# Board loader and unloader for woodworking lines

**Who and why**
- Panel shops feed sanders, saws and edge banders by hand. Two people lift each board, and the machine waits for them.
- We want a machine that takes wooden boards one at a time from a floor stack and lays them on its own powered roller table. Unloading is the same job in reverse.

**Boards and stack**
- Boards up to 100 kg, 1,220 mm wide, 2,440 to 3,050 mm long.
- Thin boards cling to the next one; only one may come up.
- Stack up to 1.0 m high, the last board on 80 mm battens.
- A forklift must reach the stack from the front and both ends.
- Two boards a minute.

**Roller table**
- Carries 500 kg and feeds at 15 m/min or more.
- Surface height set from the panel, 900 to 1,000 mm, in under a minute, to suit the next machine.

**Site**
- Dusty indoor hall, concrete floor that may be drilled.
- Room: 4.2 m along the line, 3.6 m deep with the stack, 4.2 m under the roof.
- Machine mass: 800 kg.
- 380 V three-phase, 2.5 kW; compressed air at 6 bar.

**Safety**
- If air or current fails, neither board nor lifting parts may drop for at least 4 minutes.
- An emergency stop at the stack and one at the controls; connection for the site's gate or light curtain.

**Business**
- 60 machines a year, middle price.
- Built by a small maker of steel-framed machines. There is no money for dedicated tooling, and skilled machining hours are scarce.

---

**What the boards ask for**

The worst lift is a 100 kg board, 981 N, taken near the floor. I estimate the suction head at 104 kg and the carriage at 74 kg, so the lift raises 204 kg (2.0 kN) and the arm carries 278 kg (2.7 kN). The table sees 500 kg. Forks or clamps can't reach under one board in a stack, so the grip is vacuum from above.

**Keeping the stack side clear**

A portal over stack and table would be stiffer, but its front posts would stand where the forklift works. I choose a cantilever: two posts behind the table and an arm over it. The column starts 2,140 mm in front of the posts.

The arm is two 80 x 140 x 5 tubes, 360 mm apart inside, and the lifting column runs between them. A single beam with the head hung beside it would be twisted by every lift. Bending at the posts is 2.7 kN x 2.14 m = 5.8 kN m. On two tubes of 74 cm³ each that is 39 MPa, before the arm's own weight.

Stiffness matters more. The board alone bends the arm by 1.5 mm, and the posts' lean adds about 2 mm. With the feet I expect 4 mm, which the pads' 38 mm of float absorbs. The load tips the stand about its front sole: 2.7 kN x 1.56 m / 0.73 m = 5.8 kN on the two rear M16 anchors.

**Lifting without a falling head**

A motor with screw or belt would give exact heights, but needs guarding over 1.2 m; a brake or lock is needed either way. The lift needs only "down until contact" and "top", and air is on site. Two 80 mm cylinders stand rod-down, 128 mm each side of the column, so the load hangs on rods in tension. At 6 bar they pull 2 x 4,536 mm² x 0.6 = 5.4 kN against 2.0 kN. One cylinder beside the column would lift it too, but would press it sideways against its guides at every stroke.

The column is hollow C45 bar, ground and chromed to 70 mm, in two bronze bushes. A bronze key in a keyway stops it turning. Floating joints take up misalignment between rods and column.

A throttle of 500 l/min paces the rise: 10.9 l at 3.2 bar absolute is 35 l of free air, or 4.2 s. Pilot checks in the lower ports hold the head if a tube or the supply fails.

**One board, not two**

Each pad seals a 170 x 130 mm window. At 60 kPa it holds 1.3 kN, and six hold 7.9 kN, eight times the board. Six pads are there to keep a thin 3 m board from drooping. Their stations slide on a 90 x 90 x 3 beam. The end pads, 1,445 mm from the middle at their widest, move in to about 1,420 mm for a 3,050 mm board and 1,115 mm for a 2,440 mm one, where their neighbours must move in too.

At each end a 63 mm cylinder raises the pad by 25 mm and peels the board's end off the next. At 1.3 bar it pushes 3,117 mm² x 0.13 = 405 N, a third of its pad's grip, so it stalls under a stiff board before the pad lets go.

The beam is welded tight and doubles as a 21 l vacuum reserve. With an assumed leak of 2 l/min, 60 kPa falls to about 12 kPa in five minutes, which still holds 1.6 kN.

**Crossing to the table**

The carriage runs on two size 25 profile rails. A 0.75 kW brake motor at 15:1 drives a 30 mm toothed belt: 93 rpm x 320 mm gives 0.5 m/s. It offers about 1,200 N, while 278 kg at 1 m/s² needs 278 N plus friction. Inductive sensors slow and stop it, and rubber buffers end the travel. It moves only with the head at the top, where the pads are 202 mm above the table's highest position.

**A table that changes height under load**

Threaded feet would be cheaper but can't be set evenly from a panel. Four 25 kN screw jacks, linked by shafts and two bevel gearboxes, rise together and lock themselves. Table and load weigh about 7.0 kN. At 1 mm a turn and an assumed 15 % efficiency they need 7.4 N m; the 0.37 kW motor at 10:1 gives about 20. Jaw couplings absorb the errors of the welded seats.

Twelve taped rollers stand 330 mm apart. Chain loops pass the drive from roller to roller, so every roller pulls. At 70 rpm and 84 mm over the tape the table feeds 18 m/min. With 5 % rolling resistance, 500 kg asks for 10 N m of the 75 available. The double sprockets sit close to the bearings, because a jam pulls on a 20 mm journal.

**Made sixty times a year**

This volume pays for no moulds or patterns. Frames are sawn S235 tube and laser-cut plate, welded. Covers are folded sheet. Machining is kept mainly to places where parts run: both rail seats are milled in one set-up on the welded arm, the carriage plate likewise, and roller journals are ground after welding. Plates are tapped; thin tube gets rivet nuts. Motors, reducers, jacks, cylinders, rails, bearings, chains and valves are bought.

**Air and signals to a moving head**

Lines run from the arm through an energy chain of 110 mm bend radius to the carriage. From there a hanging loop gives the lift its slack, passes over the column's top and goes down its 56 mm bore to a valve block at the column's foot. Only one air tube and one cable make that trip, because the pads' valves travel with the head.

**Building and reaching it**

The base is anchored first, then its height drive, the table, rollers, chains and guards. Stand and arm follow, then rails, belt and carriage. The column is lowered through its sleeve, and the beam with its stations is bolted beneath. Cabinet, tubes and cables follow, and the two posts behind the stack are anchored last. In service, the rollers lift out upward from open slots, the belt is tensioned by one nut at the nose, and the cabinet door lifts off.

**Check against the brief**

- 100 kg board: met for grip (7.9 kN) and lift (5.4 kN).
- Board sizes: met by sliding the stations. A 1,220 mm board centred under the pads passes the base with only 65 mm to spare, and one that catches under the base could be torn off its pads. So two posts of the table's tube, anchored to the floor behind the stack, set its place. Their faces stand 20 mm behind the centred board's edge and 45 mm before the base. They end at 750 mm, because a 1,220 mm board on the table reaches 40 mm out over them and lies as low as 882 mm. Above their tops the stack itself must be flush: a board that sticks out 60 mm past their faces there can still catch under the table's front guard. Each is propped on the base beam, so 0.5 kN at its top bends it by less than 1 mm; they place a stack, but won't stop a truck. For unloading they come off at their anchor nuts, because a board laid down 20 mm out of place would land on them.
- One thin board at a time: to be tested.
- Stack of 1.0 m down to 80 mm battens: met; the pads reach from 1,234 to 34 mm.
- Forklift access: met with the head parked over the table, since the beam otherwise hangs above the stack in the truck's way; the only posts on the stack's side are the two behind it, and the arm's underside is at 1,700 mm.
- Two boards a minute: about 21 s estimated for the lowest board; to be tested. For unloading this rate isn't shown: a carried board covers the approach sensor, and 1.15 m down at the creep speed of 60 mm/s takes about 19 s. A sensor that measures the head's height has to be added, so that the PLC can slow the head just above the last board laid.
- Table load, 500 kg: met for jacks, drive and strength; 2.45 kN x 2.42 m / 8 = 0.74 kN m puts about 125 MPa in each rail at its screw holes, and the table's own weight adds about 25, against the 235 MPa at which S235 yields. The rails' sag is to be tested: about 13 mm if the side plates gave no help. Before release rails and slotted plates must be worked out together; if boards would dip between the jacks, the rails need a deeper tube. Feed: met, 18 m/min.
- Table height: met, 882 to 1,032 mm; 100 mm takes 44 s.
- Room: met, 3.81 m along the line, 3.30 m deep with the stack and the cabinet door open square (folded right back, the door needs 3.8 m), about 3.7 m high over the raised tubes.
- Mass: missed. My estimate is 901 kg, 13 % over; I kept the arm's stiffness. Before release the buyer must say whether an anchored machine may weigh that much; if not, at least 101 kg must come out of base, table and jacks, and their strength has to be worked out again.
- 380 V and 6 bar: met. Power: to be tested. The motors total 1.87 kW at the shaft, about 2.5 kW drawn if all ran at full load, plus controls; they normally run well below that. As the full sum exceeds the supply, the PLC must keep the table motor off while the other two run: 1.5 kW at the shaft, about 2.0 kW drawn.
- Holding for 4 minutes: missed, as there is no mechanical rod lock. How long the port checks and the vacuum hold is to be tested, as it depends on the real leak. Before release each lift cylinder must get one, closed by a spring and opened by air, that alone holds 3.0 kN: the weight of 2.0 kN and the push of 1 bar shut in above the pistons, 2 x 5,027 mm² x 0.1 = 1.0 kN; its length has to be fitted into the lift, with the valve and tubes that open it, and it adds to the mass. The model doesn't yet have these locks, and it still has its full 901 kg.
- Emergency stops and gate connection: met, with one stop on the cabinet door and one on the table's front, and two pairs of terminals in the safety relay's channels for the gate or light curtain.
- Dust: wipers, sealed bearing units at the rollers, a door seal and filters on the cabinet's air openings are fitted; to be tested.
- Price: not costed; bought parts and shop hours have to be added up before a middle price can be promised.

The weak spot is placing accuracy. The key's 0.2 mm of play lets the beam's ends swing about 4 mm each way, and the traverse has no encoder. The site must add a fence where boards need squaring.



design.py (build123d, millimetres) builds the pieces and their assembly, and ends with product, the parts list, where each made piece names the folder of its shop programs. Its other words: bodies: what moves as one, the first standing still; joins: how the copies of a body hold; joints: a tree, each at 0 in the pose drawn; stops: copies that meet at the end of a range; couples: gears, screws, belts and cables; springs: their two ends; cables: drawn only; order: each copy with the way it comes from, and how far; show: about six seconds of the product at work; stands: false if it is held, hung or bolted down; mounted: what a wall, door or bench holds; slings: cloth or cord fast to two bodies; carries: the load of its use; yearly: how many are made in a year; spec: the ratings, loads, sizes and flows of such a product; drives: what moves each axis; tools: tool points with their payload. Part 1 of 5:

FILE: design.py
"""Cantilever vacuum board loader: a carriage on an arm lifts boards off a floor stack and lays them on a roller table.

X runs along the table, Y along the arm toward its posts, Z up; the origin lies on the floor under the table's middle.
"""
import contextlib
import math

from build123d import *


# ---- base: four legs, each with a screw jack on its cap
JACK_X, JACK_Y = 1210, 485  # middles of the legs
LEG, LEG_WALL = 150, 3
BASE_TOP = 480
FOOT = (240, 170, 10)  # anchor plate under a leg
FOOT_ANCHOR, ANCHOR_HOLE = 120, 18
CAP, CAP_T = (210, LEG), 12  # flush with its leg toward the stack, so that no board catches under it
CAP_SLOT = (112, 56)  # lets a jack slide off its shaft
BASE_TUBE = (75, 150, 2.5)
BASE_TIE, BASE_TIE_Y = (50, 100, 2.5), -85
VENT, VENT_AT = 5, 60  # air hole in a tube that is welded shut
RIVET_NUT = (9, 14)  # M6, for walls too thin to tap
BASE_BEAM_L, SIDE_BEAM_L = 2 * JACK_X - LEG, 2 * JACK_Y - LEG
BASE_BEAM_Y, SIDE_BEAM_X = JACK_Y + (LEG - BASE_TUBE[0]) / 2, JACK_X + (LEG - BASE_TUBE[0]) / 2
CENTRE_BEAM_L = 2 * BASE_BEAM_Y - BASE_TUBE[0]
BASE_TIE_L = SIDE_BEAM_X - BASE_TUBE[0]
JACK_Z = BASE_TOP + CAP_T
JACK_WORM = 45  # the worm's axis, beside the screw and above the foot
JACK_FOOT, JACK_HOLES, JACK_HIGH, JACK_BOSS = (205, 150, 14), (180, 120), 100, 58  # the bolts stand clear of the leg's wall and its seam
JACK_SCREW, JACK_HEAD, JACK_HEAD_T, JACK_PCD = 50, 110, 12, 90
JACK_LEAD = 1  # mm of lift for a turn of the worm
TABLE_DOWN, TABLE_UP = 100, 50
LIMIT_SWITCH, LIMIT_SCREWS, LIMIT_BORE = (60, 60, 70), 42, (26, 40)  # geared limit switch on the free end of one worm
SHAFT_X, SHAFT_Z = JACK_X + JACK_WORM, JACK_Z + JACK_WORM
BEVEL, BEVEL_SEAT, BEVEL_HOLES, BEVEL_FOOT_T = 90, (100, 150), (70, 116), 10
STUB, STUB_END, STUB_IN, REDUCER_STUB_END = 18, 90, 25, 100  # shaft ends, and how far they reach into a coupling
LINE_SHAFT, LINE_WALL, LINE_PIN = 22, 2.5, 5
COUPLING_D, SPIDER = 40, 16  # jaw couplings take up what the welded seats are out of line, and their clamp hubs the length
SIDE_SHAFT_L = JACK_Y - 2 * STUB_END - 2 * SPIDER
CROSS_SHAFT_L = SHAFT_X - STUB_END - REDUCER_STUB_END - 2 * SPIDER
REDUCER_BRACKET = (100, 180, 6)

# ---- worm gearmotors: centre distance, length, foot to axis, thickness, flange to axis, spigot, bolt circle, thread; motor flange, diameter, length, terminal box
SIZE_40 = dict(centres=40, long=100, foot=50, thick=75, flange=70, spigot=60, pcd=75, thread=6, neck=105, d=138, length=213, box=112)
SIZE_50 = dict(centres=50, long=120, foot=60, thick=87, flange=80, spigot=70, pcd=85, thread=8, neck=120, d=156, length=237, box=124)
HOLLOW_BORE, HOLLOW_L, BRAKE_L, WORM_D = 25, 92, 50, 26
TRAVERSE_RATIO, ROLLER_RATIO, TABLE_RATIO = 15, 20, 10
COLLAR_D, COLLAR_T, SHAFT_PLAY = 32, 6, 0.02  # head of a drive shaft
END_WASHER = (8.4, 32, 4)
BIG_KEY, SMALL_KEY = (50, 8, 7, 4), (32, 6, 6, 3.5)  # DIN 6885 A: length, width, height, depth in the shaft

# ---- roller table
TABLE_L, TABLE_TUBE, TABLE_Z = 3800, (50, 50, 2.5), 830
TABLE_TIE_L = 2 * JACK_Y - TABLE_TUBE[0]
JACK_PAD, JACK_PAD_T = 120, 10
SIDE_Y, SIDE_Z = JACK_Y + TABLE_TUBE[0] / 2, TABLE_Z + TABLE_TUBE[1]  # outer face and underside of a side plate
SIDE_FLANGE, SIDE_T, SIDE_SLOT = 45, 3, 24
CHAIN_PITCH, SPROCKET_TEETH, CHAIN_SPAN = 12.7, 12, 26  # 08B-1; pitches between two sprockets
ROLLERS, ROLLER_PITCH, ROLLER_Z = 12, 330, 940  # 0.2 short of the chain's span, which lets each loop sag by 2 % of it
ROLLER_X = [(k - (ROLLERS - 1) / 2) * ROLLER_PITCH for k in range(ROLLERS)]
SIDE_SCREWS = [k * ROLLER_PITCH for k in range(-5, 6)]  # one in each gap between two rollers
TABLE_TIES = [k * ROLLER_PITCH for k in (-5, -2, 2, 5)]
ROLLER_D, ROLLER_WALL, ROLLER_L = 80, 2, 940
DISC_T, DISC_IN, DISC_PLAY, PLUG_WELD = 5, 5, 0.4, 6  # the inner discs are plug-welded through the tube
TAPE_W, TAPE_T, TAPE_TURNS, TAPE_LEAD = 45, 2, 7, 125
JOURNAL, JOURNAL_FRONT, JOURNAL_REAR = 20, -548, 586  # bore of a UCFL204
DISC_Y = (380, ROLLER_L / 2 - DISC_IN - DISC_T)  # two discs carry each stub
STUB_Y, STUB_BAR, JOURNAL_Y = DISC_Y[0] - 5, JOURNAL + 1, ROLLER_L / 2 + 15  # the journals are ground in line once the roller is welded
IDLE_STUB_L, DRIVE_STUB_L = -JOURNAL_FRONT - STUB_Y, JOURNAL_REAR - STUB_Y
UNIT_BOLTS, UNIT_T = 90, 12  # UCFL204
SPROCKET_Y, SPROCKET_L, SPROCKET_ROWS, SPROCKET_HUB = 566, 32, 24, 33  # close to the bearings, so that the chains pull on a short lever
SPROCKET_R = CHAIN_PITCH / 2 / math.sin(math.pi / SPROCKET_TEETH)
DRIVEN = 8  # the drive sits under the gap between this roller and the next
DRIVE_X, DRIVE_Z = ROLLER_X[DRIVEN] + ROLLER_PITCH / 2, ROLLER_Z - ROLLER_PITCH * math.sin(math.radians(60))
HANGER_W, HANGER_T, HANGER_UP, HANGER_DOWN, BACK_T = 120, 10, 220, 60, 6
TAKE_UP, KEY_WAY_IN, REDUCER_SPACER = (4, 12), 8, (100, 3)  # the drive slides up and down to tension its chains; slot for the hexagon key
HANGER_Y = JACK_Y - TABLE_TUBE[0] / 2 - HANGER_T
ROLLER_GEAR_Y = HANGER_Y - REDUCER_SPACER[1] - SIZE_50["thick"] / 2
ROLLER_DRIVE_Y = ROLLER_GEAR_Y - HOLLOW_L / 2
GUARD_T, GUARD_TOP = 1.5, ROLLER_Z + 36
SIDE_HIGH = GUARD_TOP - GUARD_T - SIDE_Z  # the guards' tops rest on the side plates
FRONT_GUARD, REAR_GUARD = (90, 45), (126, 100)  # height, distance from the side plate
FRONT_GUARD_TOP, REAR_GUARD_TOP = (reach + GUARD_T + SIDE_T for _, reach in (FRONT_GUARD, REAR_GUARD))
DRIVE_GUARD, DRIVE_GAP = (318, 134, 256), 334  # pan over the two drive chains: width above, width below, height; and its gap in the chain guard
GUARD_BEND, GUARD_JOINT = 2 * GUARD_T, 2  # outside radius; gap between the chain guard's sections
GUARD_L = TABLE_L / 4  # two sections of this length, and one twice as long that covers the drive
GUARD_SCREWS = [k * ROLLER_PITCH for k in (-5, -3, -1, 1, 3, 5)]
GUARD_BRACKET, GUARD_BRACKET_PITCH, GUARD_BRACKET_Z = (12, 20), 450, 864  # two on each quarter carry the chain guard below the chains
GUARD_X = [(k - 1.5) * GUARD_L for k in range(4)]
GUARD_BRACKET_X = [x + a * GUARD_BRACKET_PITCH / 2 for x in GUARD_X for a in (-1, 1)]
STOP_BOX, STOP_BOX_SCREWS, STOP_BRACKET = (68, 68, 53), (40, 54), (80, 150, 4)  # emergency stop on the stack's side
STOP_BOX_X, STOP_BOX_Z = 1800, 755
EYE, EYE_SCREW = (20, 32, 48), 26  # light sensor, and its screw beside it

# ---- stand and arm
ARM_TUBE, ARM_X = (80, 140, 5), 220  # posts, foot tubes, arm and risers share one section
ARM_W = 2 * ARM_X + ARM_TUBE[0]
POST_Y = 890
POST_FRONT, POST_REAR = POST_Y - ARM_TUBE[1] / 2, POST_Y + ARM_TUBE[1] / 2
SOLE, SOLE_Y, SOLE_ANCHORS = (670, 150, FOOT[2]), (385, 1040), 600
STAND_FRONT, STAND_L, END_PLATE_T = 325, 775, 6
POST_Z = SOLE[2] + ARM_TUBE[1]
BRACE_TUBE, BRACE_L, BRACE_ANGLE = (80, 80, 4), 550, 60
ARM_Z, NOSE_Y = 1700, -1455  # underside of the arm, back of the nose plate
ARM_TOP, ARM_L = ARM_Z + ARM_TUBE[1], POST_REAR - NOSE_Y
POST_FLANGE, POST_BOLTS = (100, 260, 20), (46, 200)
POST_L = ARM_Z - 2 * POST_FLANGE[2] - POST_Z
NOSE_H, NOSE_T, NOSE_R = 165, 10, 15
TAIL_NOTCH = (-40, 200, 35)  # room for the motor: middle, width, depth
BULKHEAD_Y, BULKHEAD, BULKHEAD_NOTCH = 480, (ARM_W - 2 * ARM_TUBE[0], 110, 10), (150, 65)
RISER_L, SHELF = 155, (ARM_W, 155, 6)
SHELF_TOP = ARM_TOP + RISER_L + SHELF[2]
STRIP, STRIP_SHOULDER, RAIL_Y = (40, 11, 1900), 4, -475  # seat and datum shoulder are milled on the welded arm
RAIL_L, RAIL_PITCH, RAIL_HOLES, RAIL_W, RAIL_H, RAIL_SINK = 1890, 60, 32, 23, 22, 9  # profile rail 25
BLOCK_H, BLOCK_HOLES, BLOCK_Y = 40, 35, (-85, 245)
RAIL_Z = ARM_TOP + STRIP[1]
TRAY, TRAY_T, TRAY_X, TRAY_Y = (1630, 147, 102), 2, 347, -345
TRAY_SCREWS = (-1100, -730, -360, 10, 380)

# ---- traverse drive
COLUMN_Y = -1250
TRAVERSE_OUT, TRAVERSE_IN = 10, 1390  # to the buffers; they can give 25 before the column meets the idler, or a board the posts
BELT_Z, BELT_PITCH, BELT_W, PULLEY_TEETH, BELT_SPAN = 1795, 8, 30, 40, 265  # HTD 8M; teeth between the pulleys
BELT_BACK, BELT_LAND, BELT_TOOTH = 1.55, 0.69, 3.17
PULLEY_R, PULLEY_H = PULLEY_TEETH * BELT_PITCH / (2 * math.pi), 38
IDLER_Y = -1372
PULLEY_Y = IDLER_Y + BELT_SPAN * BELT_PITCH
DRIVE_PLATE, DRIVE_PLATE_REAR = (460, 170, 10), 62
TRAVERSE_GEAR_Z = ARM_TOP + DRIVE_PLATE[2] + SIZE_50["thick"] / 2
PULLEY_Z = BELT_Z - PULLEY_H / 2
PULLEY_L = TRAVERSE_GEAR_Z - HOLLOW_L / 2 - PULLEY_Z
PULLEY_SHAFT_L, PULLEY_KEY_AT = HOLLOW_L + PULLEY_L - 1, 128
IDLER_D, IDLER_FLANGE, IDLER_RIM, IDLER_SHOULDER = 94.1, 104, 2, 37
IDLER_BEARING = (20, 42, 12)  # 6004
IDLER_SEAT = IDLER_BEARING[1] - 0.02  # N7: the outer rings turn under load
SPACER_D, SHIM_T = 25, 2
BELT_TAKE_UP = 15
FORK_BACK, FORK_Y, CHEEK_T, CHEEK_R = (70, 74, 12), NOSE_Y + BELT_TAKE_UP, 8, 22
FORK_GAP = PULLEY_H + 2 * SHIM_T  # the shims are picked to suit the fork as welded
PIN_GRIP, PIN_HEAD, CLIP_GROOVE, PIN_END = FORK_GAP + 2 * CHEEK_T + 0.5, (26, 4), (19, 1.3), 5  # groove to DIN 471
NOSE_BLOCK, NOSE_BLOCK_Z, NOSE_BORE = (80, 112, 40), 1774, (30, 24)
NOSE_SCREW_Z, NOSE_TAP = 1735, 16  # two screws hold the block from behind
GUIDE_PIN, GUIDE_PINS, GUIDE_HOLE = 8, 52, (8.2, 30)  # pressed into the fork, they slide in nose plate and block
BUFFER_X, BUFFER, BUFFER_SEAT_T, LUG = 141, 50, 15, (50, 130, 30)
SENSOR, SENSOR_SCREWS, SENSOR_FOOT, SENSOR_Z = (25, 50, 10), 16, 12, 1748  # flat inductive sensor; its screws lie below the lugs

# ---- carriage and lift
CARRIAGE_W, CARRIAGE_FRONT, CARRIAGE_REAR, CARRIAGE_T = 500, -130, 290, 20
BLOCK_SEAT = (62, 1)  # milled along each side of the underside
CARRIAGE_Z = RAIL_Z + BLOCK_H - BLOCK_SEAT[1]
CARRIAGE_TOP = CARRIAGE_Z + CARRIAGE_T
BLOCK_SINK, LUG_SCREWS, LUG_HOLE = (11, 6), 28, 10.5
LUG_Y = (CARRIAGE_FRONT + LUG[2] / 2, CARRIAGE_REAR - LUG[2] / 2)
SLOW_DOWN = 200  # a lug passes a sensor this far before each station, and another at it
SENSOR_Y = (COLUMN_Y + LUG_Y[0], COLUMN_Y + LUG_Y[0] + SLOW_DOWN, LUG_Y[1] - SLOW_DOWN, LUG_Y[1])
BELT_BRACKET, BELT_BRACKET_Y, BELT_BRACKET_SCREWS = (120, 128, 20), 152, 80
BELT_BRACKET_X = PULLEY_R + BELT_BACK + BELT_BRACKET[2] / 2
BELT_CLAMP, BELT_CLAMP_HOLES = (120, 66, 12), (80, 50)
CYLINDER_X, CYLINDER_E, CYLINDER_BORE, CYLINDER_ROD = 128, 94, 80, 25
CYLINDER_TG, CYLINDER_COLLAR, CYLINDER_CAP, CYLINDER_WH, CYLINDER_AM = 72, 45, 43, 46, 40  # ISO 15552, bore 80
LIFT_UP, LIFT_DOWN, ROD_EXTRA = 400, 800, 100  # the carriage runs with the head at the top of its stroke; the rods are ordered longer
CYLINDER_L = 128 + LIFT_UP + LIFT_DOWN
PORT_CHECK_L, PILOT_AT, PEEL_FITTING_L, REED_D = 45, 20, 20, 4
ROD_OUT, PISTON = CYLINDER_WH + ROD_EXTRA, CYLINDER_L - 2 * CYLINDER_CAP - LIFT_UP - LIFT_DOWN
MOUNT, MOUNT_SCREWS = (100, 170, 15), (64, 136)
CYLINDER_Z = CARRIAGE_TOP + MOUNT[2]
SLEEVE_D, SLEEVE_TOP, SLEEVE_BORE, SLEEVE_SPIGOT, SPIGOT_IN = 105, 2215, 82, 100, 12
SLEEVE_FLANGE, SLEEVE_SCREWS = (150, 170, 15), (104, 132)
BUSH_L, BUSH_FLANGE, BUSH_PRESS, WIPER = 68, (98, 8), 0.09, (80, 5)
HONING = 0.3  # left in a bore until its welds have cooled
SLEEVE_Z = CARRIAGE_TOP - SPIGOT_IN
SLEEVE_L = SLEEVE_TOP - BUSH_FLANGE[1] - SLEEVE_Z
COLUMN_D, COLUMN_BORE, COLUMN_Z = 70, 56, 1125  # ground from hollow bar 71; chromed, it has 0.09 of play in its bushes
BUSH_BORE, SOCKET_SEAT = COLUMN_D + 0.2, COLUMN_D + 0.1  # pressing closes a bush by 0.07
GROOVE_W, GROOVE_FLOOR = 9.7, 30.3  # keyway down the back of the column, which keeps the head from turning
GUIDE_KEY, GUIDE_KEY_Z, GUIDE_KEY_HEAD, GUIDE_KEY_SCREWS = (90, 9.5), 135, (140, 8), 120
KEY_SLOT, NIPPLE_Z = (102, GUIDE_KEY[1] + 0.02), 228  # in the sleeve's back
COLUMN_TOP, STOP_COLLAR = 3080, (98, 19)
VALVE_Y, VALVE_BASE, VALVE_SCREWS = 245, (130, 70, 30), (110, 54)
HUB_AT, HUB, HUB_SCREWS = (-175, 175), (30, 160, 20), 146
LINK_R, LINK_H, LINK_W, LINK_WALL, LINK_BAR = 110, 36, 70, 5, 4  # energy chain
LINK_PITCH, LINKS_ABOVE, LINKS_BELOW = math.pi * LINK_R / 8, 3, 21
LINK_X, LINK_Y, LINK_Z, LINK_SCREWS = 305, COLUMN_Y - 102, ARM_Z + LINK_H / 2 + LINK_R, 30
LINK_MOVING_Y, LINK_FIXED_Y = (LINK_Y + (n - 0.5) * LINK_PITCH for n in (LINKS_ABOVE, LINKS_BELOW))
LINK_BRACKET, LINK_BRACKET_X, LINK_BRACKET_SCREWS = (135, 56, 10), 228, 28

# ---- suction head
BEAM_L, BEAM_TUBE, BEAM_Z, BEAM_CAP = 3000, (90, 90, 3), 985, (86, 3)
BEAM_TOP, BEAM_UNDER = BEAM_Z + BEAM_TUBE[1] / 2, BEAM_Z - BEAM_TUBE[1] / 2
BEAM_PAD, BEAM_BOLTS = (220, 150, 12), (170, 120)
PORT_X, PORT_BOSS, PORT_HOLE, TANK_FITTING_L = 260, (40, 10), 18, 26  # the beam is welded tight, and its 21 litres are the vacuum reserve
SOCKET_Z = BEAM_TOP + 2 * BEAM_PAD[2]
SOCKET_D, SOCKET_BORE, SOCKET_TOP = 82, 62, 1250
SOCKET_BOLT_Z, SOCKET_BOLT_HOLE, WINDOW, WINDOW_Z = 1215, 12.2, 25, 1090
ISLAND, ISLAND_Y, ISLAND_SCREWS = (100, 50, 60), 140, 60  # valve block behind the socket
YOKE_Z, YOKE_T, YOKE_D, YOKE_END, GUSSET = 1140, 15, 112, 26, (56, 32, 8)
FLOAT_Z, FLOAT_D, FLOAT_STUD, FLOAT_PLAY = YOKE_Z + YOKE_T, 46, (16, 38), 1.5  # floating joint, and how far its stud can move aside
BULB = (10, 25, 45, 76)  # heights at which its bulb begins, is full, narrows and ends
CONNECTOR_Z, CONNECTOR_D, CONNECTOR_TAP, CONNECTOR_FLATS = FLOAT_Z + 90, 30, 34, (27, 20)
CONNECTOR_L = CYLINDER_Z - ROD_OUT - LIFT_UP - 12 - CONNECTOR_Z
INNER_X, END_X = (-935, -500, 500, 935), (-1445, 1445)
PAD_X = sorted(INNER_X + END_X)
STATION_TUBE, STATION_L, END_STATION_L = (100, 100, 4), 60, 90
STATION_Z, END_STATION_Z = BEAM_Z + 1, BEAM_Z - 1  # the screws draw each sleeve against the beam
BOSS, CLAMP_SCREWS, END_CLAMP_SCREWS = (40, 76, 8), 52, 56
STUD_PLATE, STUD_PLATE_T, END_PLATE_STUD_T, STUDS = (90, 190), 10, 8, (36, 156)
STUD_PLATE_Z = STATION_Z - STATION_TUBE[1] / 2 - STUD_PLATE_T
PAD, PAD_T, PAD_TOP, FOAM_T = (200, 180), 12, 858, 12
PAD_WINDOW, PAD_PORT, G_QUARTER, G_EIGHTH, G_THREE_EIGHTHS = (170, 130), 58, 13.157, 9.728, 16.662  # ISO 228 ports
STUD_D, STUD_THREAD, STUD_IN, STUD_OUT, STUD_RELIEF, LONG_STUD_L = 9.5, 8, 11.5, 14, (6, 2.5), 370
STUD_BUSH, TOMMY = (10, 12, 18), (3, 10)  # bore, seat, flange; cross hole to tighten a stud by
STUD_GUIDE_L = 40  # holds a second bush, so that an inner pad slides when it is loaded off centre
STUD_L = STUD_PLATE_Z + STUD_PLATE_T + STUD_GUIDE_L + 1 - PAD_TOP
SPRING_D, SPRING_WIRE, SPRING_COILS, SPRING_FREE, SPRING_L = 16, 1.2, 10, 84, STUD_PLATE_Z - 1 - PAD_TOP
PAD_BUFFER, TOUCH_X, TOUCH_Y = 30, INNER_X[1:3], 64  # contact sensors over the two middle pads
PAD_FLOAT = STUD_PLATE_Z - PAD_TOP - PAD_BUFFER
TOUCH_Z, TOUCH_L, TOUCH_HOLE = PAD_TOP + PAD_FLOAT + 16, 70, 12.5  # well behind the buffer's end; it switches when its pad has risen 10
APPROACH_AT, APPROACH_Z, TAB, TAB_Z = (-60, -110), 965, (30, 14, 5), 1000  # a sensor on the beam's front sees the board coming, and calls for creep speed
PEEL_E, PEEL_L, PEEL_TG, PEEL_WH, PEEL_PORT, PEEL_STROKE = 75.5, 74, 56.5, 8, 8.2, 25  # ISO 21287, bore 63
PEEL_SEAT = (78, 10)
PEEL_Z = END_STATION_Z + STATION_TUBE[1] / 2 + PEEL_SEAT[1]
LIFTER_Z, LIFTER_T = PEEL_Z + PEEL_L + PEEL_WH, 10

# ---- cabinet, boxes and air panel
CABINET, CABINET_T, CABINET_LIP, DOOR_DEEP, CABINET_Z = (550, 600, 230), 1.5, 20, 15, 1215
GASKET_W, GASKET_IN, LIP_RELIEF = 14, 4, 1  # the door's seal bears on a lip all round; the reliefs are welded shut with the seam
GASKET_WALL = 1.5  # the seal is hollow, so that a hand shuts the door and one lock holds it
BAR, CABINET_SCREWS = (CABINET[0], 40, 10), (450, 480)
CABINET_X, CABINET_Y = -ARM_W / 2 - BAR[2], POST_FRONT + CABINET[0] / 2
GLANDS, GLAND_DEEP, GLAND_HOLE = (215, 170, 125), 170, 20.5
CHASSIS, CHASSIS_GAP = (490, 530, 2), 15  # mounting plate
CHASSIS_FACE = CABINET_T + CHASSIS_GAP + CHASSIS[2]
DIN_ROWS, DIN_L, DIN_SCREWS = (170, -10, -190), 450, 430  # EN 60715 rail 35
DEVICES = {  # row, places along it, width, height, depth
    "Main breaker": (0, (-180,), 54, 85, 70), "Control breaker": (0, (-130,), 18, 85, 70), "Power supply": (0, (-85,), 40, 125, 113),
    "PLC": (0, (30,), 150, 90, 83), "Safety relay": (0, (140,), 22.5, 100, 115), "Motor breaker": (0, (190,), 45, 90, 75),
    "Contactor": (1, (-180, -130), 45, 77, 86), "Reversing contactor": (1, (-55,), 90, 77, 86),
    "Inverter": (1, (60, 155), 72, 142, 130), "Terminal row": (2, (0,), 360, 52, 50)}
PANEL_HOLE, SCREEN_HOLE, SCREEN_AT = 22.5, (192, 138), (0, 150)  # IEC 60947-5-1 holes
STOP_AT, RESET_AT, START_AT, LOCK_AT, ISOLATOR_AT = (70, -10), (0, -10), (-70, -10), (-240, 0), (100, 130)
FAN_HOLE, FAN_DEEP, FAN_AT, OUTLET_AT = 90, 40, (-150, 115), (215, 115)  # filter fan below, outlet above
SHELL_EARTH, DOOR_EARTH, EARTH_L = (120, -282), (200, -120), 16
HINGE_D, HINGE_UP, DOOR_SWING = 12, (-200, 200), 212
HINGE_PIN, HINGE_LEAF, HINGE_OUT = (7, 22), (15, 4), 7  # lift-off hinges: the axis lies this far beside the wall, and as far behind the door
LOCK_D, LOCK_L = 19, DOOR_DEEP + CABINET_T + 0.2
BOX, BOX_LUGS = (400, 120, 150), (300, 75)
BOX_GLANDS = [(x, 75) for x in range(-125, 126, 50)] + [(-50, 105), (50, 105)]
BOX_TERMINALS_Y = -24  # face of the terminals in a box
TOP_BOX_X, BASE_BOX_Z = -25, 278
AIR_PANEL, AIR_PANEL_T, AIR_PANEL_TOP, AIR_PANEL_SCREWS = (510, 490, 50), 2, 1510, (45, 460)
SERVICE_Z, SERVICE_SCREWS = 1320, 150
DUMP_X, DUMP_VALVE, DUMP_SCREWS = 152, (44, 60, 68), (10, 50)  # soft-start and dump valve in the lift's supply

# ---- two posts of the table's tube that set the stack's place
STACK_X, STACK_Y, STACK_TOP = 2 * ROLLER_PITCH, -620, 745  # face toward the stack; the plug adds 5, and a finger's room is left under the lowered table's guard
STACK_FOOT, STACK_ANCHORS = (220, TABLE_TUBE[0]), 160  # no deeper than the post, so that no batten stands on it
STACK_PROP, STACK_PROP_T, STACK_PROP_Z = 40, -STACK_Y - TABLE_TUBE[0] - BASE_BEAM_Y - BASE_TUBE[0] / 2, BASE_TOP - 25  # bears on the base beam

CLEAR = {4: 4.5, 5: 5.5, 6: 6.6, 8: 9, 10: 11, 12: 13.5, 16: 17.5}  # ISO 273, medium
PITCH = {4: 0.7, 5: 0.8, 6: 1, 8: 1.25, 10: 1.5, 12: 1.75, 16: 2, 20: 2.5}
G19, G28 = 25.4 / 19, 25.4 / 28  # pitches of G1/4 and G3/8, and of G1/8
PX, NX, PY, NY, PZ, NZ = (1, 0, 0), (-1, 0, 0), (0, 1, 0), (0, -1, 0), (0, 0, 1), (0, 0, -1)
SIDES = (-1, 1)
CUT = Mode.SUBTRACT


# ======== features that the pieces share

def at(x=0, y=0, z=0, up=PZ, along=None):
    """A place whose z points along up; if up is level, its y points to the ceiling unless along says otherwise."""
    along = along or {PX: PY, NX: NY, PY: NX}.get(up, PX)
    return Location(Plane(origin=(x, y, z), x_dir=along, z_dir=up))


def grid(w, h, x=0, y=0):
    return [(x + a * w / 2, y + b * h / 2) for a in SIDES for b in SIDES]


def ring(pcd):
    return grid(pcd / math.sqrt(2), pcd / math.sqrt(2))


def pair(w, y=0, x=0):
    return [(x + a * w / 2, y) for a in SIDES]


def rod(d, z0, z1, place=Location(), mode=Mode.ADD):
    with Locations(place * Pos(0, 0, (z0 + z1) / 2)):
        Cylinder(d / 2, abs(z1 - z0), mode=mode)


def block(w, h, z0, z1, place=Location(), mode=Mode.ADD):
    with Locations(place * Pos(0, 0, (z0 + z1) / 2)):
        Box(w, h, abs(z1 - z0), mode=mode)


def holes(points, d, z0=-1, z1=30, place=Location()):
    with Locations(*[place * Pos(x, y, (z0 + z1) / 2) for x, y in points]):
        Cylinder(d / 2, abs(z1 - z0), mode=CUT)


def blind_hole(d, deep, place):
    """Goes down the place's z, and ends in the point of a 118 degree drill."""
    point = d / 2 / math.tan(math.radians(59))
    rod(d, -deep, 0, place, CUT)
    with Locations(place * at(z=-deep - point / 2, up=NZ)):
        Cone(d / 2, 0, point, mode=CUT)


def rounded(w, h, r, x=0, y=0, z=0):
    with BuildSketch(Plane.XY.offset(z)) as sketch:
        with Locations((x, y)):
            RectangleRounded(w, h, r)
    return sketch.sketch


def hexagon(flats, z=0):
    with BuildSketch(Plane.XY.offset(z)) as sketch:
        RegularPolygon(flats / 2, 6, major_radius=False)
    return sketch.sketch


def outline(points, plane=Plane.XY):
    with BuildSketch(plane) as sketch:
        with BuildLine():
            Polyline(*points, close=True)
        make_face()
    return sketch.sketch


def turned(profile, mode=Mode.ADD):
    """Revolves a list of (diameter, z) about z."""
    revolve(outline([(d / 2, z) for d, z in profile], Plane.XZ), Axis.Z, mode=mode)


def tube_section(w, h, wall):
    """Cold-formed hollow section to EN 10219."""
    with BuildSketch() as sketch:
        RectangleRounded(w, h, 2 * wall)
        RectangleRounded(w - 2 * wall, h - 2 * wall, wall, mode=CUT)
    return sketch.sketch


def wall_holes(tube, points, d, side=-1):
    """Holes at (x, z) through the wall of a tube that faces side along y."""
    holes(points, d, -side * (tube[1] / 2 + 1), -side * (tube[1] / 2 - tube[2] - 1), at(up=NY))


def bend_radius(t):
    return 4 if t == 3 else t


def folded(path, t, plane):
    """The section of a sheet whose outside follows path, bent to the left at each right-angled corner."""
    ways = [(Vector(*b) - Vector(*a)).normalized() for a, b in zip(path, path[1:])]
    lefts = [Vector(-way.Y, way.X) * t for way in ways]
    inside = [Vector(*p) + shift for p, shift in zip(path, [lefts[0], *(a + b for a, b in zip(lefts, lefts[1:])), lefts[-1]])]
    with BuildSketch(plane) as sketch:
        with BuildLine():
            Polyline(*path, *inside[::-1], close=True)
        make_face()
        for corners, radius in ((inside, bend_radius(t)), (path, bend_radius(t) + t)):
            fillet([sketch.vertices().sort_by_distance(Vector(*corner))[0] for corner in corners[1:-1]], radius)
    return sketch.sketch


def flange_on(a, b, deep, t):
    """A flange bent up from the edge of a flat on z = 0; the flat lies to the left of the way from a to b."""
    r, run = bend_radius(t) + t, Vector(*b) - Vector(*a)
    extrude(folded([(-t, 0), (r, 0), (r, deep)], t, Plane(Vector(*a), x_dir=run.cross(Vector(PZ)), z_dir=-run)), run.length, dir=run)


def flanged(corners, flanges, t):
    """A flat whose corners run anticlockwise; each flange is the two ends of its edge, and its depth."""
    extrude(outline(corners), t, dir=PZ)
    for flange in flanges:
        flange_on(*flange, t)


def angle_sheet(length, web, flange, t):
    """A sheet along x whose web lies on z = 0 and whose flange stands at y = 0."""
    extrude(folded([(0, flange), (0, 0), (web, 0)], t, Plane.YZ), length / 2, both=True)


def keyway(key, shaft, z):
    with BuildSketch(Plane(at(shaft / 2 - key[3], 0, z, PX, PZ))) as sketch:
        SlotOverall(key[0], key[1])
    extrude(sketch.sketch, key[2], dir=PX, mode=CUT)


def keyed_bore(bore, key, z0, z1):
    top = bore / 2 + key[2] - key[3] + 0.3
    rod(bore, z0, z1, mode=CUT)
    block(top, key[1], z0, z1, Pos(top / 2, 0), CUT)


def spigot_holes(size):
    """Seat of a worm reducer's side face."""
    holes([(0, 0)], size["spigot"] + 0.5)
    holes(ring(size["pcd"]), CLEAR[size["thread"]])


def take_up_slots(points, d):
    up, down = TAKE_UP
    with BuildSketch() as slots:
        with Locations(*[(x, y + (up - down) / 2) for x, y in points]):
            SlotCenterToCenter(up + down, d, rotation=90)
    extrude(slots.sketch, HANGER_T, mode=CUT)


# ======== base

def make_leg():
    with BuildPart() as leg:
        extrude(tube_section(LEG, LEG, LEG_WALL), BASE_TOP - FOOT[2])
    return leg.part


def make_box_leg():
    with BuildPart() as leg:
        add(make_leg())
        lugs = [(BOX[1] / 2 + BOX_LUGS[1] - LEG / 2, BASE_BOX_Z - FOOT[2] + s * BOX_LUGS[0] / 2) for s in SIDES]
        wall_holes((LEG, LEG, LEG_WALL), lugs, RIVET_NUT[0])
    return leg.part


def make_leg_foot():
    with BuildPart() as foot:
        extrude(rounded(FOOT[0], FOOT[1], 10, (FOOT[0] - FOOT[1]) / 2), FOOT[2])
        holes([(FOOT_ANCHOR, 0)], ANCHOR_HOLE)
    return foot.part


def make_leg_cap():
    with BuildPart() as cap:
        with BuildSketch():
            RectangleRounded(*CAP, 10)
            SlotOverall(*CAP_SLOT, rotation=90, mode=CUT)
        extrude(amount=CAP_T)
        holes(grid(*JACK_HOLES), 10)
    return cap.part


def vented_tube(section, length):
    with BuildPart() as tube:
        extrude(tube_section(*section), length)
        wall_holes(section, [(0, VENT_AT)], VENT)
    return tube.part


def make_base_beam():
    return vented_tube(BASE_TUBE, BASE_BEAM_L)


def make_side_beam():
    return vented_tube(BASE_TUBE, SIDE_BEAM_L)


def make_centre_beam():
    return vented_tube(BASE_TUBE, CENTRE_BEAM_L)


def make_base_tie():
    return vented_tube(BASE_TIE, BASE_TIE_L)


def make_bevel_seat():
    with BuildPart() as seat:
        extrude(rounded(*BEVEL_SEAT, 6), CAP_T)
        holes(grid(*BEVEL_HOLES), 8)
    return seat.part


def make_reducer_bracket():
    w, h, t = REDUCER_BRACKET
    with BuildPart() as bracket:
        extrude(rounded(w, h, 10, y=(w - h) / 2), t)
        spigot_holes(SIZE_40)
    return bracket.part


def make_cross_shaft():
    return make_ring(LINE_SHAFT - 2 * LINE_WALL, LINE_SHAFT, CROSS_SHAFT_L)


def make_side_shaft():
    return make_ring(LINE_SHAFT - 2 * LINE_WALL, LINE_SHAFT, SIDE_SHAFT_L)


# ======== posts behind the stack

def make_stack_foot():
    with BuildPart() as foot:
        extrude(rounded(*STACK_FOOT, 6), FOOT[2])
        holes(pair(STACK_ANCHORS), ANCHOR_HOLE)
    return foot.part


def make_stack_post():
    with BuildPart() as post:
        extrude(tube_section(*TABLE_TUBE), STACK_TOP - FOOT[2])
    return post.part


def make_stack_prop():
    with BuildPart() as prop:
        extrude(rounded(STACK_PROP, STACK_PROP, 5), STACK_PROP_T)
    return prop.part


# ======== roller table

def make_table_rail():
    with BuildPart() as rail:
        extrude(tube_section(*TABLE_TUBE), TABLE_L)
        wall_holes(TABLE_TUBE, [(0, TABLE_L / 2 + x) for x in SIDE_SCREWS], RIVET_NUT[0], 1)
    return rail.part


def make_table_tie():
    with BuildPart() as tie:
        extrude(tube_section(*TABLE_TUBE), TABLE_TIE_L)
        wall_holes(TABLE_TUBE, [(0, TABLE_TIE_L / 2 + EYE_SCREW)], RIVET_NUT[0], 1)  # vent, and seat of the board sensor
        wall_holes(TABLE_TUBE, [(0, TABLE_TIE_L / 2 + BASE_TIE_Y + EYE_SCREW)], RIVET_NUT[0])  # for the height sensor
    return tie.part


def make_jack_pad():
    with BuildPart() as pad:
        extrude(rounded(JACK_PAD, JACK_PAD, 10), JACK_PAD_T)
        holes(ring(JACK_PCD), 8)
    return pad.part


def make_gear_hanger():
    with BuildPart() as hanger:
        extrude(rounded(HANGER_W, HANGER_UP + HANGER_DOWN, 10, y=(HANGER_UP - HANGER_DOWN) / 2), HANGER_T)
        take_up_slots([(0, 0)], HOLLOW_BORE + 5)
        take_up_slots(ring(SIZE_50["pcd"]), CLEAR[8])
    return hanger.part


def make_reducer_spacer():
    """Keeps the reducer's spigot off the hanger, so that it can slide."""
    w, t = REDUCER_SPACER
    with BuildPart() as spacer:
        extrude(rounded(w, w, 10), t)
        spigot_holes(SIZE_50)
    return spacer.part


def make_bearing_hanger():
    """It is also the back of the drive guard."""
    above, below, high = DRIVE_GUARD
    mouth = GUARD_TOP - REAR_GUARD[0] + GUARD_BEND - DRIVE_Z
    half = [(below / 2, mouth - high), (above / 2, mouth), (above / 2, HANGER_UP)]
    with BuildPart() as hanger:
        extrude(outline(half + [(-x, y) for x, y in half[::-1]]), BACK_T, dir=PZ)
        take_up_slots([(0, 0)], SIDE_SLOT)
        take_up_slots(pair(UNIT_BOLTS), CLEAR[10])
        take_up_slots(ring(SIZE_50["pcd"]), KEY_WAY_IN)  # a key reaches the reducer's screws through these, a finger doesn't
    return hanger.part


def make_guard_bracket():
    with BuildPart() as bracket:
        block(*GUARD_BRACKET, 0, REAR_GUARD[1])
        blind_hole(6, 16, at(z=REAR_GUARD[1]))
    return bracket.part


def make_stop_bracket():
    w, h, t = STOP_BRACKET
    with BuildPart() as bracket:
        extrude(rounded(w, h, 6, y=(h - w) / 2), t)
        holes(grid(*STOP_BOX_SCREWS), 4)
    return bracket.part


def make_side_plate():
    axis = ROLLER_Z - SIDE_Z
    with BuildPart() as plate:
        angle_sheet(TABLE_L, SIDE_HIGH, SIDE_FLANGE, SIDE_T)
        with BuildSketch():
            with Locations(*[(x, SIDE_HIGH) for x in ROLLER_X]):
                SlotCenterToCenter(2 * (SIDE_HIGH - axis), SIDE_SLOT, rotation=90)  # the rollers drop in from above
        extrude(amount=SIDE_T, mode=CUT)
        holes([p for x in ROLLER_X for p in pair(UNIT_BOLTS, axis, x)], CLEAR[10])
        holes([(x, axis) for x in GUARD_SCREWS], CLEAR[5])
        holes([(x, SIDE_Y - JACK_Y) for x in SIDE_SCREWS], CLEAR[6], -SIDE_T, 0, at(up=NY))
    return plate.part


def make_front_guard():
    with BuildPart() as cover:
        angle_sheet(TABLE_L, FRONT_GUARD[0], FRONT_GUARD_TOP, GUARD_T)
        holes([(x, GUARD_TOP - ROLLER_Z) for x in GUARD_SCREWS], CLEAR[5])
    return cover.part


def chain_guard_flat(length, gap_at=None):
    """A section, whose x runs against the table's: its corners, and the edges that are bent. The bottom may leave a gap for the drive."""
    a, b, d, c = (p for y in (GUARD_BEND, REAR_GUARD[0] - GUARD_BEND) for p in pair(length - GUARD_JOINT, y))
    bottom = [(c, d)]
    if gap_at is not None:
        left, right = pair(DRIVE_GAP, c[1], gap_at)
        bottom = [(c, right), (left, d)]
    return [a, b, c, d], [(a, b, REAR_GUARD_TOP), *((*edge, REAR_GUARD[1] + 1) for edge in bottom)]


def long_guard_flat():
    return chain_guard_flat(2 * GUARD_L, GUARD_L - DRIVE_X)


def make_chain_guard():
    with BuildPart() as cover:
        flanged(*chain_guard_flat(GUARD_L), GUARD_T)
        holes(pair(GUARD_BRACKET_PITCH, GUARD_TOP - GUARD_BRACKET_Z), CLEAR[6])
    return cover.part


def make_long_chain_guard():
    with BuildPart() as cover:
        flanged(*long_guard_flat(), GUARD_T)
        holes([(GUARD_L - x, GUARD_TOP - GUARD_BRACKET_Z) for x in GUARD_BRACKET_X if x > 0], CLEAR[6])
    return cover.part


def drive_guard_flat():
    above, below, high = DRIVE_GUARD
    a, b, c, d = pair(above) + pair(below, high)[::-1]
    return [a, b, c, d], [(*edge, REAR_GUARD[1] + 1) for edge in ((b, c), (c, d), (d, a))]


def make_drive_guard():
    with BuildPart() as cover:
        flanged(*drive_guard_flat(), GUARD_T)
        split(bisect_by=Plane.XZ, keep=Keep.BOTTOM)
    return cover.part


def make_guard_end():
    height, reach = REAR_GUARD
    with BuildPart() as end:
        extrude(rounded(reach - 0.5, height - 2 * GUARD_T, GUARD_BEND), GUARD_T)
    return end.part


def make_roller_tube():
    with BuildPart() as tube:
        rod(ROLLER_D, 0, ROLLER_L)
        rod(ROLLER_D - 2 * ROLLER_WALL, 0, ROLLER_L, mode=CUT)
        for way in (PX, PY):
            holes([(0, ROLLER_L / 2 + s * (DISC_Y[0] + DISC_T / 2)) for s in SIDES], PLUG_WELD, -ROLLER_D, ROLLER_D, at(up=way))
    return tube.part


def make_roller_disc():
    with BuildPart() as disc:
        rod(ROLLER_D - 2 * ROLLER_WALL - DISC_PLAY, 0, DISC_T)
        holes([(0, 0)], STUB_BAR + DISC_PLAY / 2)
        holes([(ROLLER_D / 4 + 3, 0)], VENT)
    return disc.part


def journal(long):
    step = JOURNAL_Y - STUB_Y
    turned([(0, 0), (STUB_BAR - 2, 0), (STUB_BAR, 1), (STUB_BAR, step), (JOURNAL, step), (JOURNAL, long - 1), (JOURNAL - 2, long), (0, long)])


def make_idle_stub():
    with BuildPart() as stub:
        journal(IDLE_STUB_L)
    return stub.part


def make_drive_stub():
    with BuildPart() as stub:
        journal(DRIVE_STUB_L)
        keyway(SMALL_KEY, JOURNAL, SPROCKET_Y - STUB_Y)
    return stub.part


def sprocket_shaft_profile():
    big, small, end = HOLLOW_BORE - SHAFT_PLAY, JOURNAL - SHAFT_PLAY, JOURNAL_REAR - ROLLER_DRIVE_Y
    return [(0, -COLLAR_T), (COLLAR_D - 2, -COLLAR_T), (COLLAR_D, 1 - COLLAR_T), (COLLAR_D, 0), (big, 0), (big, HOLLOW_L + 1), (small, HOLLOW_L + 5),
            (small, end - 1), (small - 2, end), (0, end)]


def make_sprocket_shaft():
    with BuildPart() as shaft:
        turned(sprocket_shaft_profile())
        keyway(BIG_KEY, HOLLOW_BORE, HOLLOW_L / 2)
        keyway(SMALL_KEY, JOURNAL, SPROCKET_Y - ROLLER_DRIVE_Y)
    return shaft.part


# ======== stand

def make_sole():
    with BuildPart() as sole:
        extrude(rounded(SOLE[0], SOLE[1], 10), SOLE[2])
        holes(pair(SOLE_ANCHORS), ANCHOR_HOLE)
    return sole.part


def make_foot_tube():
    return vented_tube(ARM_TUBE, STAND_L)


def make_foot_plate():
    with BuildPart() as plate:
        extrude(rounded(ARM_W, ARM_TUBE[1], 6), END_PLATE_T)
    return plate.part


def make_post():
    with BuildPart() as post:
        extrude(tube_section(*ARM_TUBE), POST_L)
        wall_holes(ARM_TUBE, [(0, AIR_PANEL_TOP - down - POST_Z) for down in AIR_PANEL_SCREWS], 5, 1)
    return post.part


def make_brace():
    half = BRACE_TUBE[1] / 2
    with BuildPart() as brace:
        extrude(tube_section(*BRACE_TUBE).moved(Pos(0, 0, -half)), BRACE_L + 4 * half)
        split(bisect_by=Plane.XY.rotated((90 - BRACE_ANGLE, 0, 0)), keep=Keep.TOP)
        split(bisect_by=Plane(Pos(0, 0, BRACE_L) * Rot(-BRACE_ANGLE, 0, 0)), keep=Keep.BOTTOM)
        wall_holes(BRACE_TUBE, [(0, BRACE_L / 2)], VENT, 1)
    return brace.part


def post_joint(hole):
    with BuildPart() as flange:
        extrude(rounded(POST_FLANGE[0], POST_FLANGE[1], 12), POST_FLANGE[2])
        holes(grid(*POST_BOLTS), hole)
    return flange.part


def make_post_flange():
    return post_joint(CLEAR[16])


def make_arm_pad():
    return post_joint(16)


def make_cabinet_bar():
    with BuildPart() as bar:
        extrude(rounded(BAR[0], BAR[1], 5), BAR[2])
        holes(pair(CABINET_SCREWS[0]), 8)
    return bar.part


# ======== arm

def make_left_arm_tube():
    places = [(ARM_Z + ARM_TUBE[1] / 2 - SENSOR_Z, y + s * SENSOR_SCREWS / 2 - NOSE_Y) for y in SENSOR_Y for s in SIDES]
    with BuildPart() as tube:
        extrude(tube_section(*ARM_TUBE), ARM_L)
        holes(places, 4, ARM_TUBE[0] / 2 - ARM_TUBE[2] - 1, ARM_TUBE[0], at(up=NX))
    return tube.part


def make_right_arm_tube():
    with BuildPart() as tube:
        extrude(tube_section(*ARM_TUBE), ARM_L)
        wall_holes(ARM_TUBE, [(0, y - NOSE_Y) for y in TRAY_SCREWS], 5)
    return tube.part


def rail_holes():
    return [((k - (RAIL_HOLES - 1) / 2) * RAIL_PITCH, 0) for k in range(RAIL_HOLES)]


def make_rail_strip():
    w, seat, long = STRIP
    with BuildPart() as strip:
        block(long, w, 0, seat + STRIP_SHOULDER)
        block(long, w, seat, seat + STRIP_SHOULDER, Pos(0, (RAIL_W - w) / 2), CUT)
        holes(rail_holes(), 6)
    return strip.part


def make_nose_plate():
    belt = BELT_Z - ARM_Z
    with BuildPart() as plate:
        with BuildSketch() as sketch:
            Rectangle(ARM_W, NOSE_H, align=(Align.CENTER, Align.MIN))
            fillet(sketch.vertices().group_by(Axis.Y)[-1], NOSE_R)
            fillet(sketch.vertices().group_by(Axis.Y)[0], 6)
        extrude(amount=NOSE_T)
        holes([(0, belt)], CLEAR[12])
        holes(pair(GUIDE_PINS, belt), GUIDE_HOLE[0])
        holes(pair(GUIDE_PINS, NOSE_SCREW_Z - ARM_Z), CLEAR[8])
    return plate.part


def make_buffer_seat():
    with BuildPart() as seat:
        extrude(rounded(BUFFER, BUFFER, 5), BUFFER_SEAT_T)
        holes([(0, 0)], 10)
    return seat.part


def make_tail_plate():
    x, w, deep = TAIL_NOTCH
    with BuildPart() as plate:
        add(make_foot_plate())
        extrude(rounded(w, 2 * deep, 10, x, ARM_TUBE[1] / 2), END_PLATE_T, mode=CUT)
    return plate.part


def make_bulkhead():
    w, h, t = BULKHEAD
    with BuildPart() as plate:
        block(w, h, 0, t)
        extrude(rounded(BULKHEAD_NOTCH[0], 2 * BULKHEAD_NOTCH[1], 10, y=h / 2), t, mode=CUT)  # the belt passes here
        holes(pair(2 * BUFFER_X, BELT_Z - ARM_Z - ARM_TUBE[1] / 2), 10)
    return plate.part


def make_drive_plate():
    w, h, t = DRIVE_PLATE
    with BuildPart() as plate:
        extrude(rounded(w, h, 10, y=DRIVE_PLATE_REAR - h / 2), t)
        spigot_holes(SIZE_50)
    return plate.part


def make_riser():
    return vented_tube(ARM_TUBE, RISER_L)


def make_shelf():
    with BuildPart() as shelf:
        extrude(rounded(SHELF[0], SHELF[1], 6, y=SHELF[1] / 2), SHELF[2])
        holes(pair(BOX_LUGS[0], BOX[1] / 2 + BOX_LUGS[1], TOP_BOX_X), 6)
    return shelf.part


def make_chain_tray():
    with BuildPart() as tray:
        angle_sheet(*TRAY, TRAY_T)
        holes([(y - TRAY_Y, TRAY_X - ARM_X) for y in TRAY_SCREWS], CLEAR[5])
        holes([(LINK_FIXED_Y - TRAY_Y, TRAY_X - LINK_X + s * LINK_SCREWS / 2) for s in SIDES], CLEAR[6])
    return tray.part


# ======== belt drive

def pulley_shaft_profile():
    d = HOLLOW_BORE - SHAFT_PLAY
    return [(0, -COLLAR_T), (COLLAR_D - 2, -COLLAR_T), (COLLAR_D, 1 - COLLAR_T), (COLLAR_D, 0), (d, 0), (d, PULLEY_SHAFT_L - 1), (d - 2, PULLEY_SHAFT_L), (0, PULLEY_SHAFT_L)]


def make_pulley_shaft():
    with BuildPart() as shaft:
        turned(pulley_shaft_profile())
        blind_hole(8, 20, at(z=PULLEY_SHAFT_L))
        for z in (HOLLOW_L / 2, PULLEY_KEY_AT):
            keyway(BIG_KEY, HOLLOW_BORE, z)
    return shaft.part


def make_nose_block():
    w, h, t = NOSE_BLOCK
    screw = BELT_Z - NOSE_BLOCK_Z
    with BuildPart() as nose:
        block(w, h, 0, t)
        chamfer(nose.edges().group_by(Axis.Z)[-1], 2)
        holes([(0, screw)], CLEAR[12], 0, t)
        holes([(0, screw)], NOSE_BORE[0], t - NOSE_BORE[1], t)
        for x, y in pair(GUIDE_PINS, screw):
            blind_hole(*GUIDE_HOLE, at(x, y, 0, NZ))
            blind_hole(8, NOSE_TAP, at(x, NOSE_SCREW_Z - NOSE_BLOCK_Z, 0, NZ))
    return nose.part


def make_fork_back():
    with BuildPart() as back:
        extrude(rounded(FORK_BACK[0], FORK_BACK[1], 4), FORK_BACK[2])
        holes([(0, 0)], 12)
        holes(pair(GUIDE_PINS), GUIDE_PIN)
    return back.part


def make_fork_cheek():
    reach = IDLER_Y - FORK_Y - FORK_BACK[2]
    with BuildPart() as cheek:
        with BuildSketch():
            Circle(CHEEK_R)
            Rectangle(2 * CHEEK_R, reach, align=(Align.CENTER, Align.MAX))
        extrude(amount=CHEEK_T)
        holes([(0, 0)], IDLER_BEARING[0])
        rod(4, 0, CHEEK_R + 1, at(z=CHEEK_T / 2, up=PX), CUT)  # a set screw keeps the pin from turning
    return cheek.part


def make_idler():
    seat, wide, h = IDLER_SEAT, IDLER_BEARING[2], PULLEY_H
    with BuildPart() as idler:
        turned([(seat + 1, 0), (IDLER_FLANGE, 0), (IDLER_FLANGE, IDLER_RIM), (IDLER_D, IDLER_RIM), (IDLER_D, h - IDLER_RIM), (IDLER_FLANGE, h - IDLER_RIM),
                (IDLER_FLANGE, h), (seat + 1, h), (seat, h - 0.5), (seat, h - wide), (IDLER_SHOULDER, h - wide), (IDLER_SHOULDER, wide), (seat, wide), (seat, 0.5)])
    return idler.part


def make_idler_spacer():
    with BuildPart() as spacer:
        rod(SPACER_D, 0, PULLEY_H - 2 * IDLER_BEARING[2])
        holes([(0, 0)], IDLER_BEARING[0] + 0.5)
    return spacer.part

def idler_pin_profile():
    d, (head, t), end = IDLER_BEARING[0] - SHAFT_PLAY, PIN_HEAD, PIN_GRIP + PIN_END
    return [(0, -t), (head - 1, -t), (head, 0.5 - t), (head, 0), (d, 0), (d, end - 1), (d - 2, end), (0, end)]


def make_idler_pin():
    groove, wide = CLIP_GROOVE
    with BuildPart() as pin:
        turned(idler_pin_profile())
        turned([(groove, PIN_GRIP), (PIN_HEAD[0], PIN_GRIP), (PIN_HEAD[0], PIN_GRIP + wide), (groove, PIN_GRIP + wide)], CUT)
    return pin.part


# ======== carriage

BLOCK_SCREW_XY = [p for s in SIDES for y in BLOCK_Y for p in grid(BLOCK_HOLES, BLOCK_HOLES, s * ARM_X, y)]
LUG_SCREW_XY = [p for s in SIDES for y in LUG_Y for p in pair(LUG_SCREWS, y, s * BUFFER_X)]
MOUNT_SCREW_XY = [p for s in SIDES for p in grid(*MOUNT_SCREWS, s * CYLINDER_X)]
BELT_BRACKET_XY = [(BELT_BRACKET_X, BELT_BRACKET_Y + s * BELT_BRACKET_SCREWS / 2) for s in SIDES]
LINK_BRACKET_XY = [(LINK_BRACKET_X, LINK_MOVING_Y - COLUMN_Y + s * LINK_BRACKET_SCREWS / 2) for s in SIDES]
VALVE_SCREW_XY = grid(*VALVE_SCREWS, y=VALVE_Y)
HUB_SCREW_XY = [(HUB_AT[0], HUB_AT[1] + s * HUB_SCREWS / 2) for s in SIDES]


def make_carriage_plate():
    with BuildPart() as plate:
        extrude(rounded(CARRIAGE_W, CARRIAGE_REAR - CARRIAGE_FRONT, 10, y=(CARRIAGE_REAR + CARRIAGE_FRONT) / 2), CARRIAGE_T)
        for s in SIDES:
            extrude(rounded(CYLINDER_E, CYLINDER_E, 10, s * CYLINDER_X), CARRIAGE_T, mode=CUT)  # room for a cylinder's collar and screws
            block(2 * BLOCK_SEAT[0], 2 * CARRIAGE_REAR, 0, BLOCK_SEAT[1], Pos(s * CARRIAGE_W / 2, 0), CUT)
        holes([(0, 0)], SLEEVE_SPIGOT)
        holes(BLOCK_SCREW_XY, CLEAR[6])
        holes(BLOCK_SCREW_XY, BLOCK_SINK[0], CARRIAGE_T - BLOCK_SINK[1], CARRIAGE_T)
        holes(LUG_SCREW_XY, LUG_HOLE)
        holes(BELT_BRACKET_XY, CLEAR[8])
        holes(MOUNT_SCREW_XY + grid(*SLEEVE_SCREWS), 10)
        holes(LINK_BRACKET_XY, 8)
        holes(VALVE_SCREW_XY + HUB_SCREW_XY, 6)
    return plate.part


def make_stop_lug():
    """Hangs under the carriage by two M10 in its top end, which lies at y = 0."""
    w, h, t = LUG
    with BuildPart() as lug:
        block(w, h, 0, t, Pos(0, -h / 2))
        for x, _ in pair(LUG_SCREWS):
            blind_hole(10, 22, at(x, 0, t / 2, PY))
    return lug.part


def make_belt_bracket():
    """Hangs under the carriage by two M8 in its top edge, which lies at y = 0."""
    w, h, t = BELT_BRACKET
    with BuildPart() as bracket:
        with BuildSketch() as sketch:
            Rectangle(w, h, align=(Align.CENTER, Align.MAX))
            fillet(sketch.vertices().group_by(Axis.Y)[0], 5)
        extrude(amount=t)
        for x, _ in pair(BELT_BRACKET_SCREWS):
            blind_hole(8, 20, at(x, 0, t / 2, PY))
        holes(grid(*BELT_CLAMP_HOLES, y=BELT_Z - CARRIAGE_Z), 6)
    return bracket.part


def make_chain_bracket():
    w, h, t = LINK_BRACKET
    with BuildPart() as bracket:
        extrude(rounded(w, h, 5, w / 2 - 20), t)
        holes([(0, s * LINK_BRACKET_SCREWS / 2) for s in SIDES], CLEAR[8])
        holes(pair(LINK_SCREWS, x=LINK_X - LINK_BRACKET_X), 6)
    return bracket.part


def make_cylinder_mount():
    with BuildPart() as mount:
        extrude(rounded(MOUNT[0], MOUNT[1], 10), MOUNT[2])
        holes([(0, 0)], CYLINDER_COLLAR + 0.4)
        holes(grid(CYLINDER_TG, CYLINDER_TG) + grid(*MOUNT_SCREWS), CLEAR[10])
    return mount.part


def make_guide_sleeve():
    spigot, shoulder = SLEEVE_SPIGOT - 0.06, SPIGOT_IN + SLEEVE_FLANGE[2]
    with BuildPart() as sleeve:
        turned([(SLEEVE_BORE + 2, 0), (spigot - 2, 0), (spigot, 1), (spigot, shoulder), (SLEEVE_D, shoulder), (SLEEVE_D, SLEEVE_L - 2), (SLEEVE_D - 4, SLEEVE_L),
                (SLEEVE_BORE + 2, SLEEVE_L), (SLEEVE_BORE, SLEEVE_L - 1), (SLEEVE_BORE, 1)])
        back = at(z=GUIDE_KEY_Z, up=PY, along=PZ)
        with BuildSketch(Plane(back)):
            SlotOverall(*KEY_SLOT)
        extrude(amount=SLEEVE_D, mode=CUT)
        holes(pair(GUIDE_KEY_SCREWS), 5, 0, SLEEVE_D, back)
        rod(8, 0, SLEEVE_D, at(z=NIPPLE_Z, up=PY), CUT)  # M8 x 1 for the grease nipple
    return sleeve.part


def make_sleeve_flange():
    with BuildPart() as flange:
        extrude(rounded(SLEEVE_FLANGE[0], SLEEVE_FLANGE[1], 20), SLEEVE_FLANGE[2])
        holes([(0, 0)], SLEEVE_SPIGOT + 0.3)
        holes(grid(*SLEEVE_SCREWS), CLEAR[10])
    return flange.part


def make_guide_bush():
    (flange, t), (wiper, deep), outside = BUSH_FLANGE, WIPER, SLEEVE_BORE + BUSH_PRESS
    with BuildPart() as bush:
        turned([(wiper + 1, 0), (flange - 1, 0), (flange, 0.5), (flange, t), (outside, t), (outside, BUSH_L - 2), (outside - 1.5, BUSH_L),
                (BUSH_BORE + 2, BUSH_L), (BUSH_BORE, BUSH_L - 1), (BUSH_BORE, deep), (wiper, deep), (wiper, 0.5)])
    return bush.part


def make_guide_key():
    """Its head lies on the sleeve at y = 0, and its tongue runs in the column's keyway."""
    (long, t), (wide, high), tongue = GUIDE_KEY, GUIDE_KEY_HEAD, SLEEVE_D / 2 - GROOVE_FLOOR - 0.3
    half = [(long / 2 - 1, -tongue), (long / 2, 1 - tongue), (long / 2, 0), (wide / 2, 0), (wide / 2, high - 2), (wide / 2 - 2, high)]
    with BuildPart() as key:
        extrude(outline(half + [(-x, y) for x, y in half[::-1]]), t, dir=PZ)
        holes(pair(GUIDE_KEY_SCREWS), CLEAR[5], -1, high, at(z=t / 2, up=PY))
    return key.part


def make_wiper():
    """Presses on the column all round, with a tongue in the keyway."""
    with BuildPart() as wiper:
        with BuildSketch():
            Circle((WIPER[0] - 0.2) / 2)
            Circle((COLUMN_D - 1) / 2, mode=CUT)
            with Locations((0, GROOVE_FLOOR)):
                Rectangle(GROOVE_W, 6, align=(Align.CENTER, Align.MIN))
        extrude(amount=WIPER[1])
    return wiper.part


# ======== column and beam

def make_column():
    with BuildPart() as column:
        rod(COLUMN_D, 0, COLUMN_TOP - COLUMN_Z)
        rod(COLUMN_BORE, 0, COLUMN_TOP - COLUMN_Z, mode=CUT)  # air and signals pass down the bore
        block(GROOVE_W, GROOVE_W, 0, COLUMN_TOP - COLUMN_Z, Pos(0, GROOVE_FLOOR + GROOVE_W / 2), CUT)
        rod(SOCKET_BOLT_HOLE, -COLUMN_D, COLUMN_D, at(z=SOCKET_BOLT_Z - COLUMN_Z, up=PY), CUT)
    return column.part
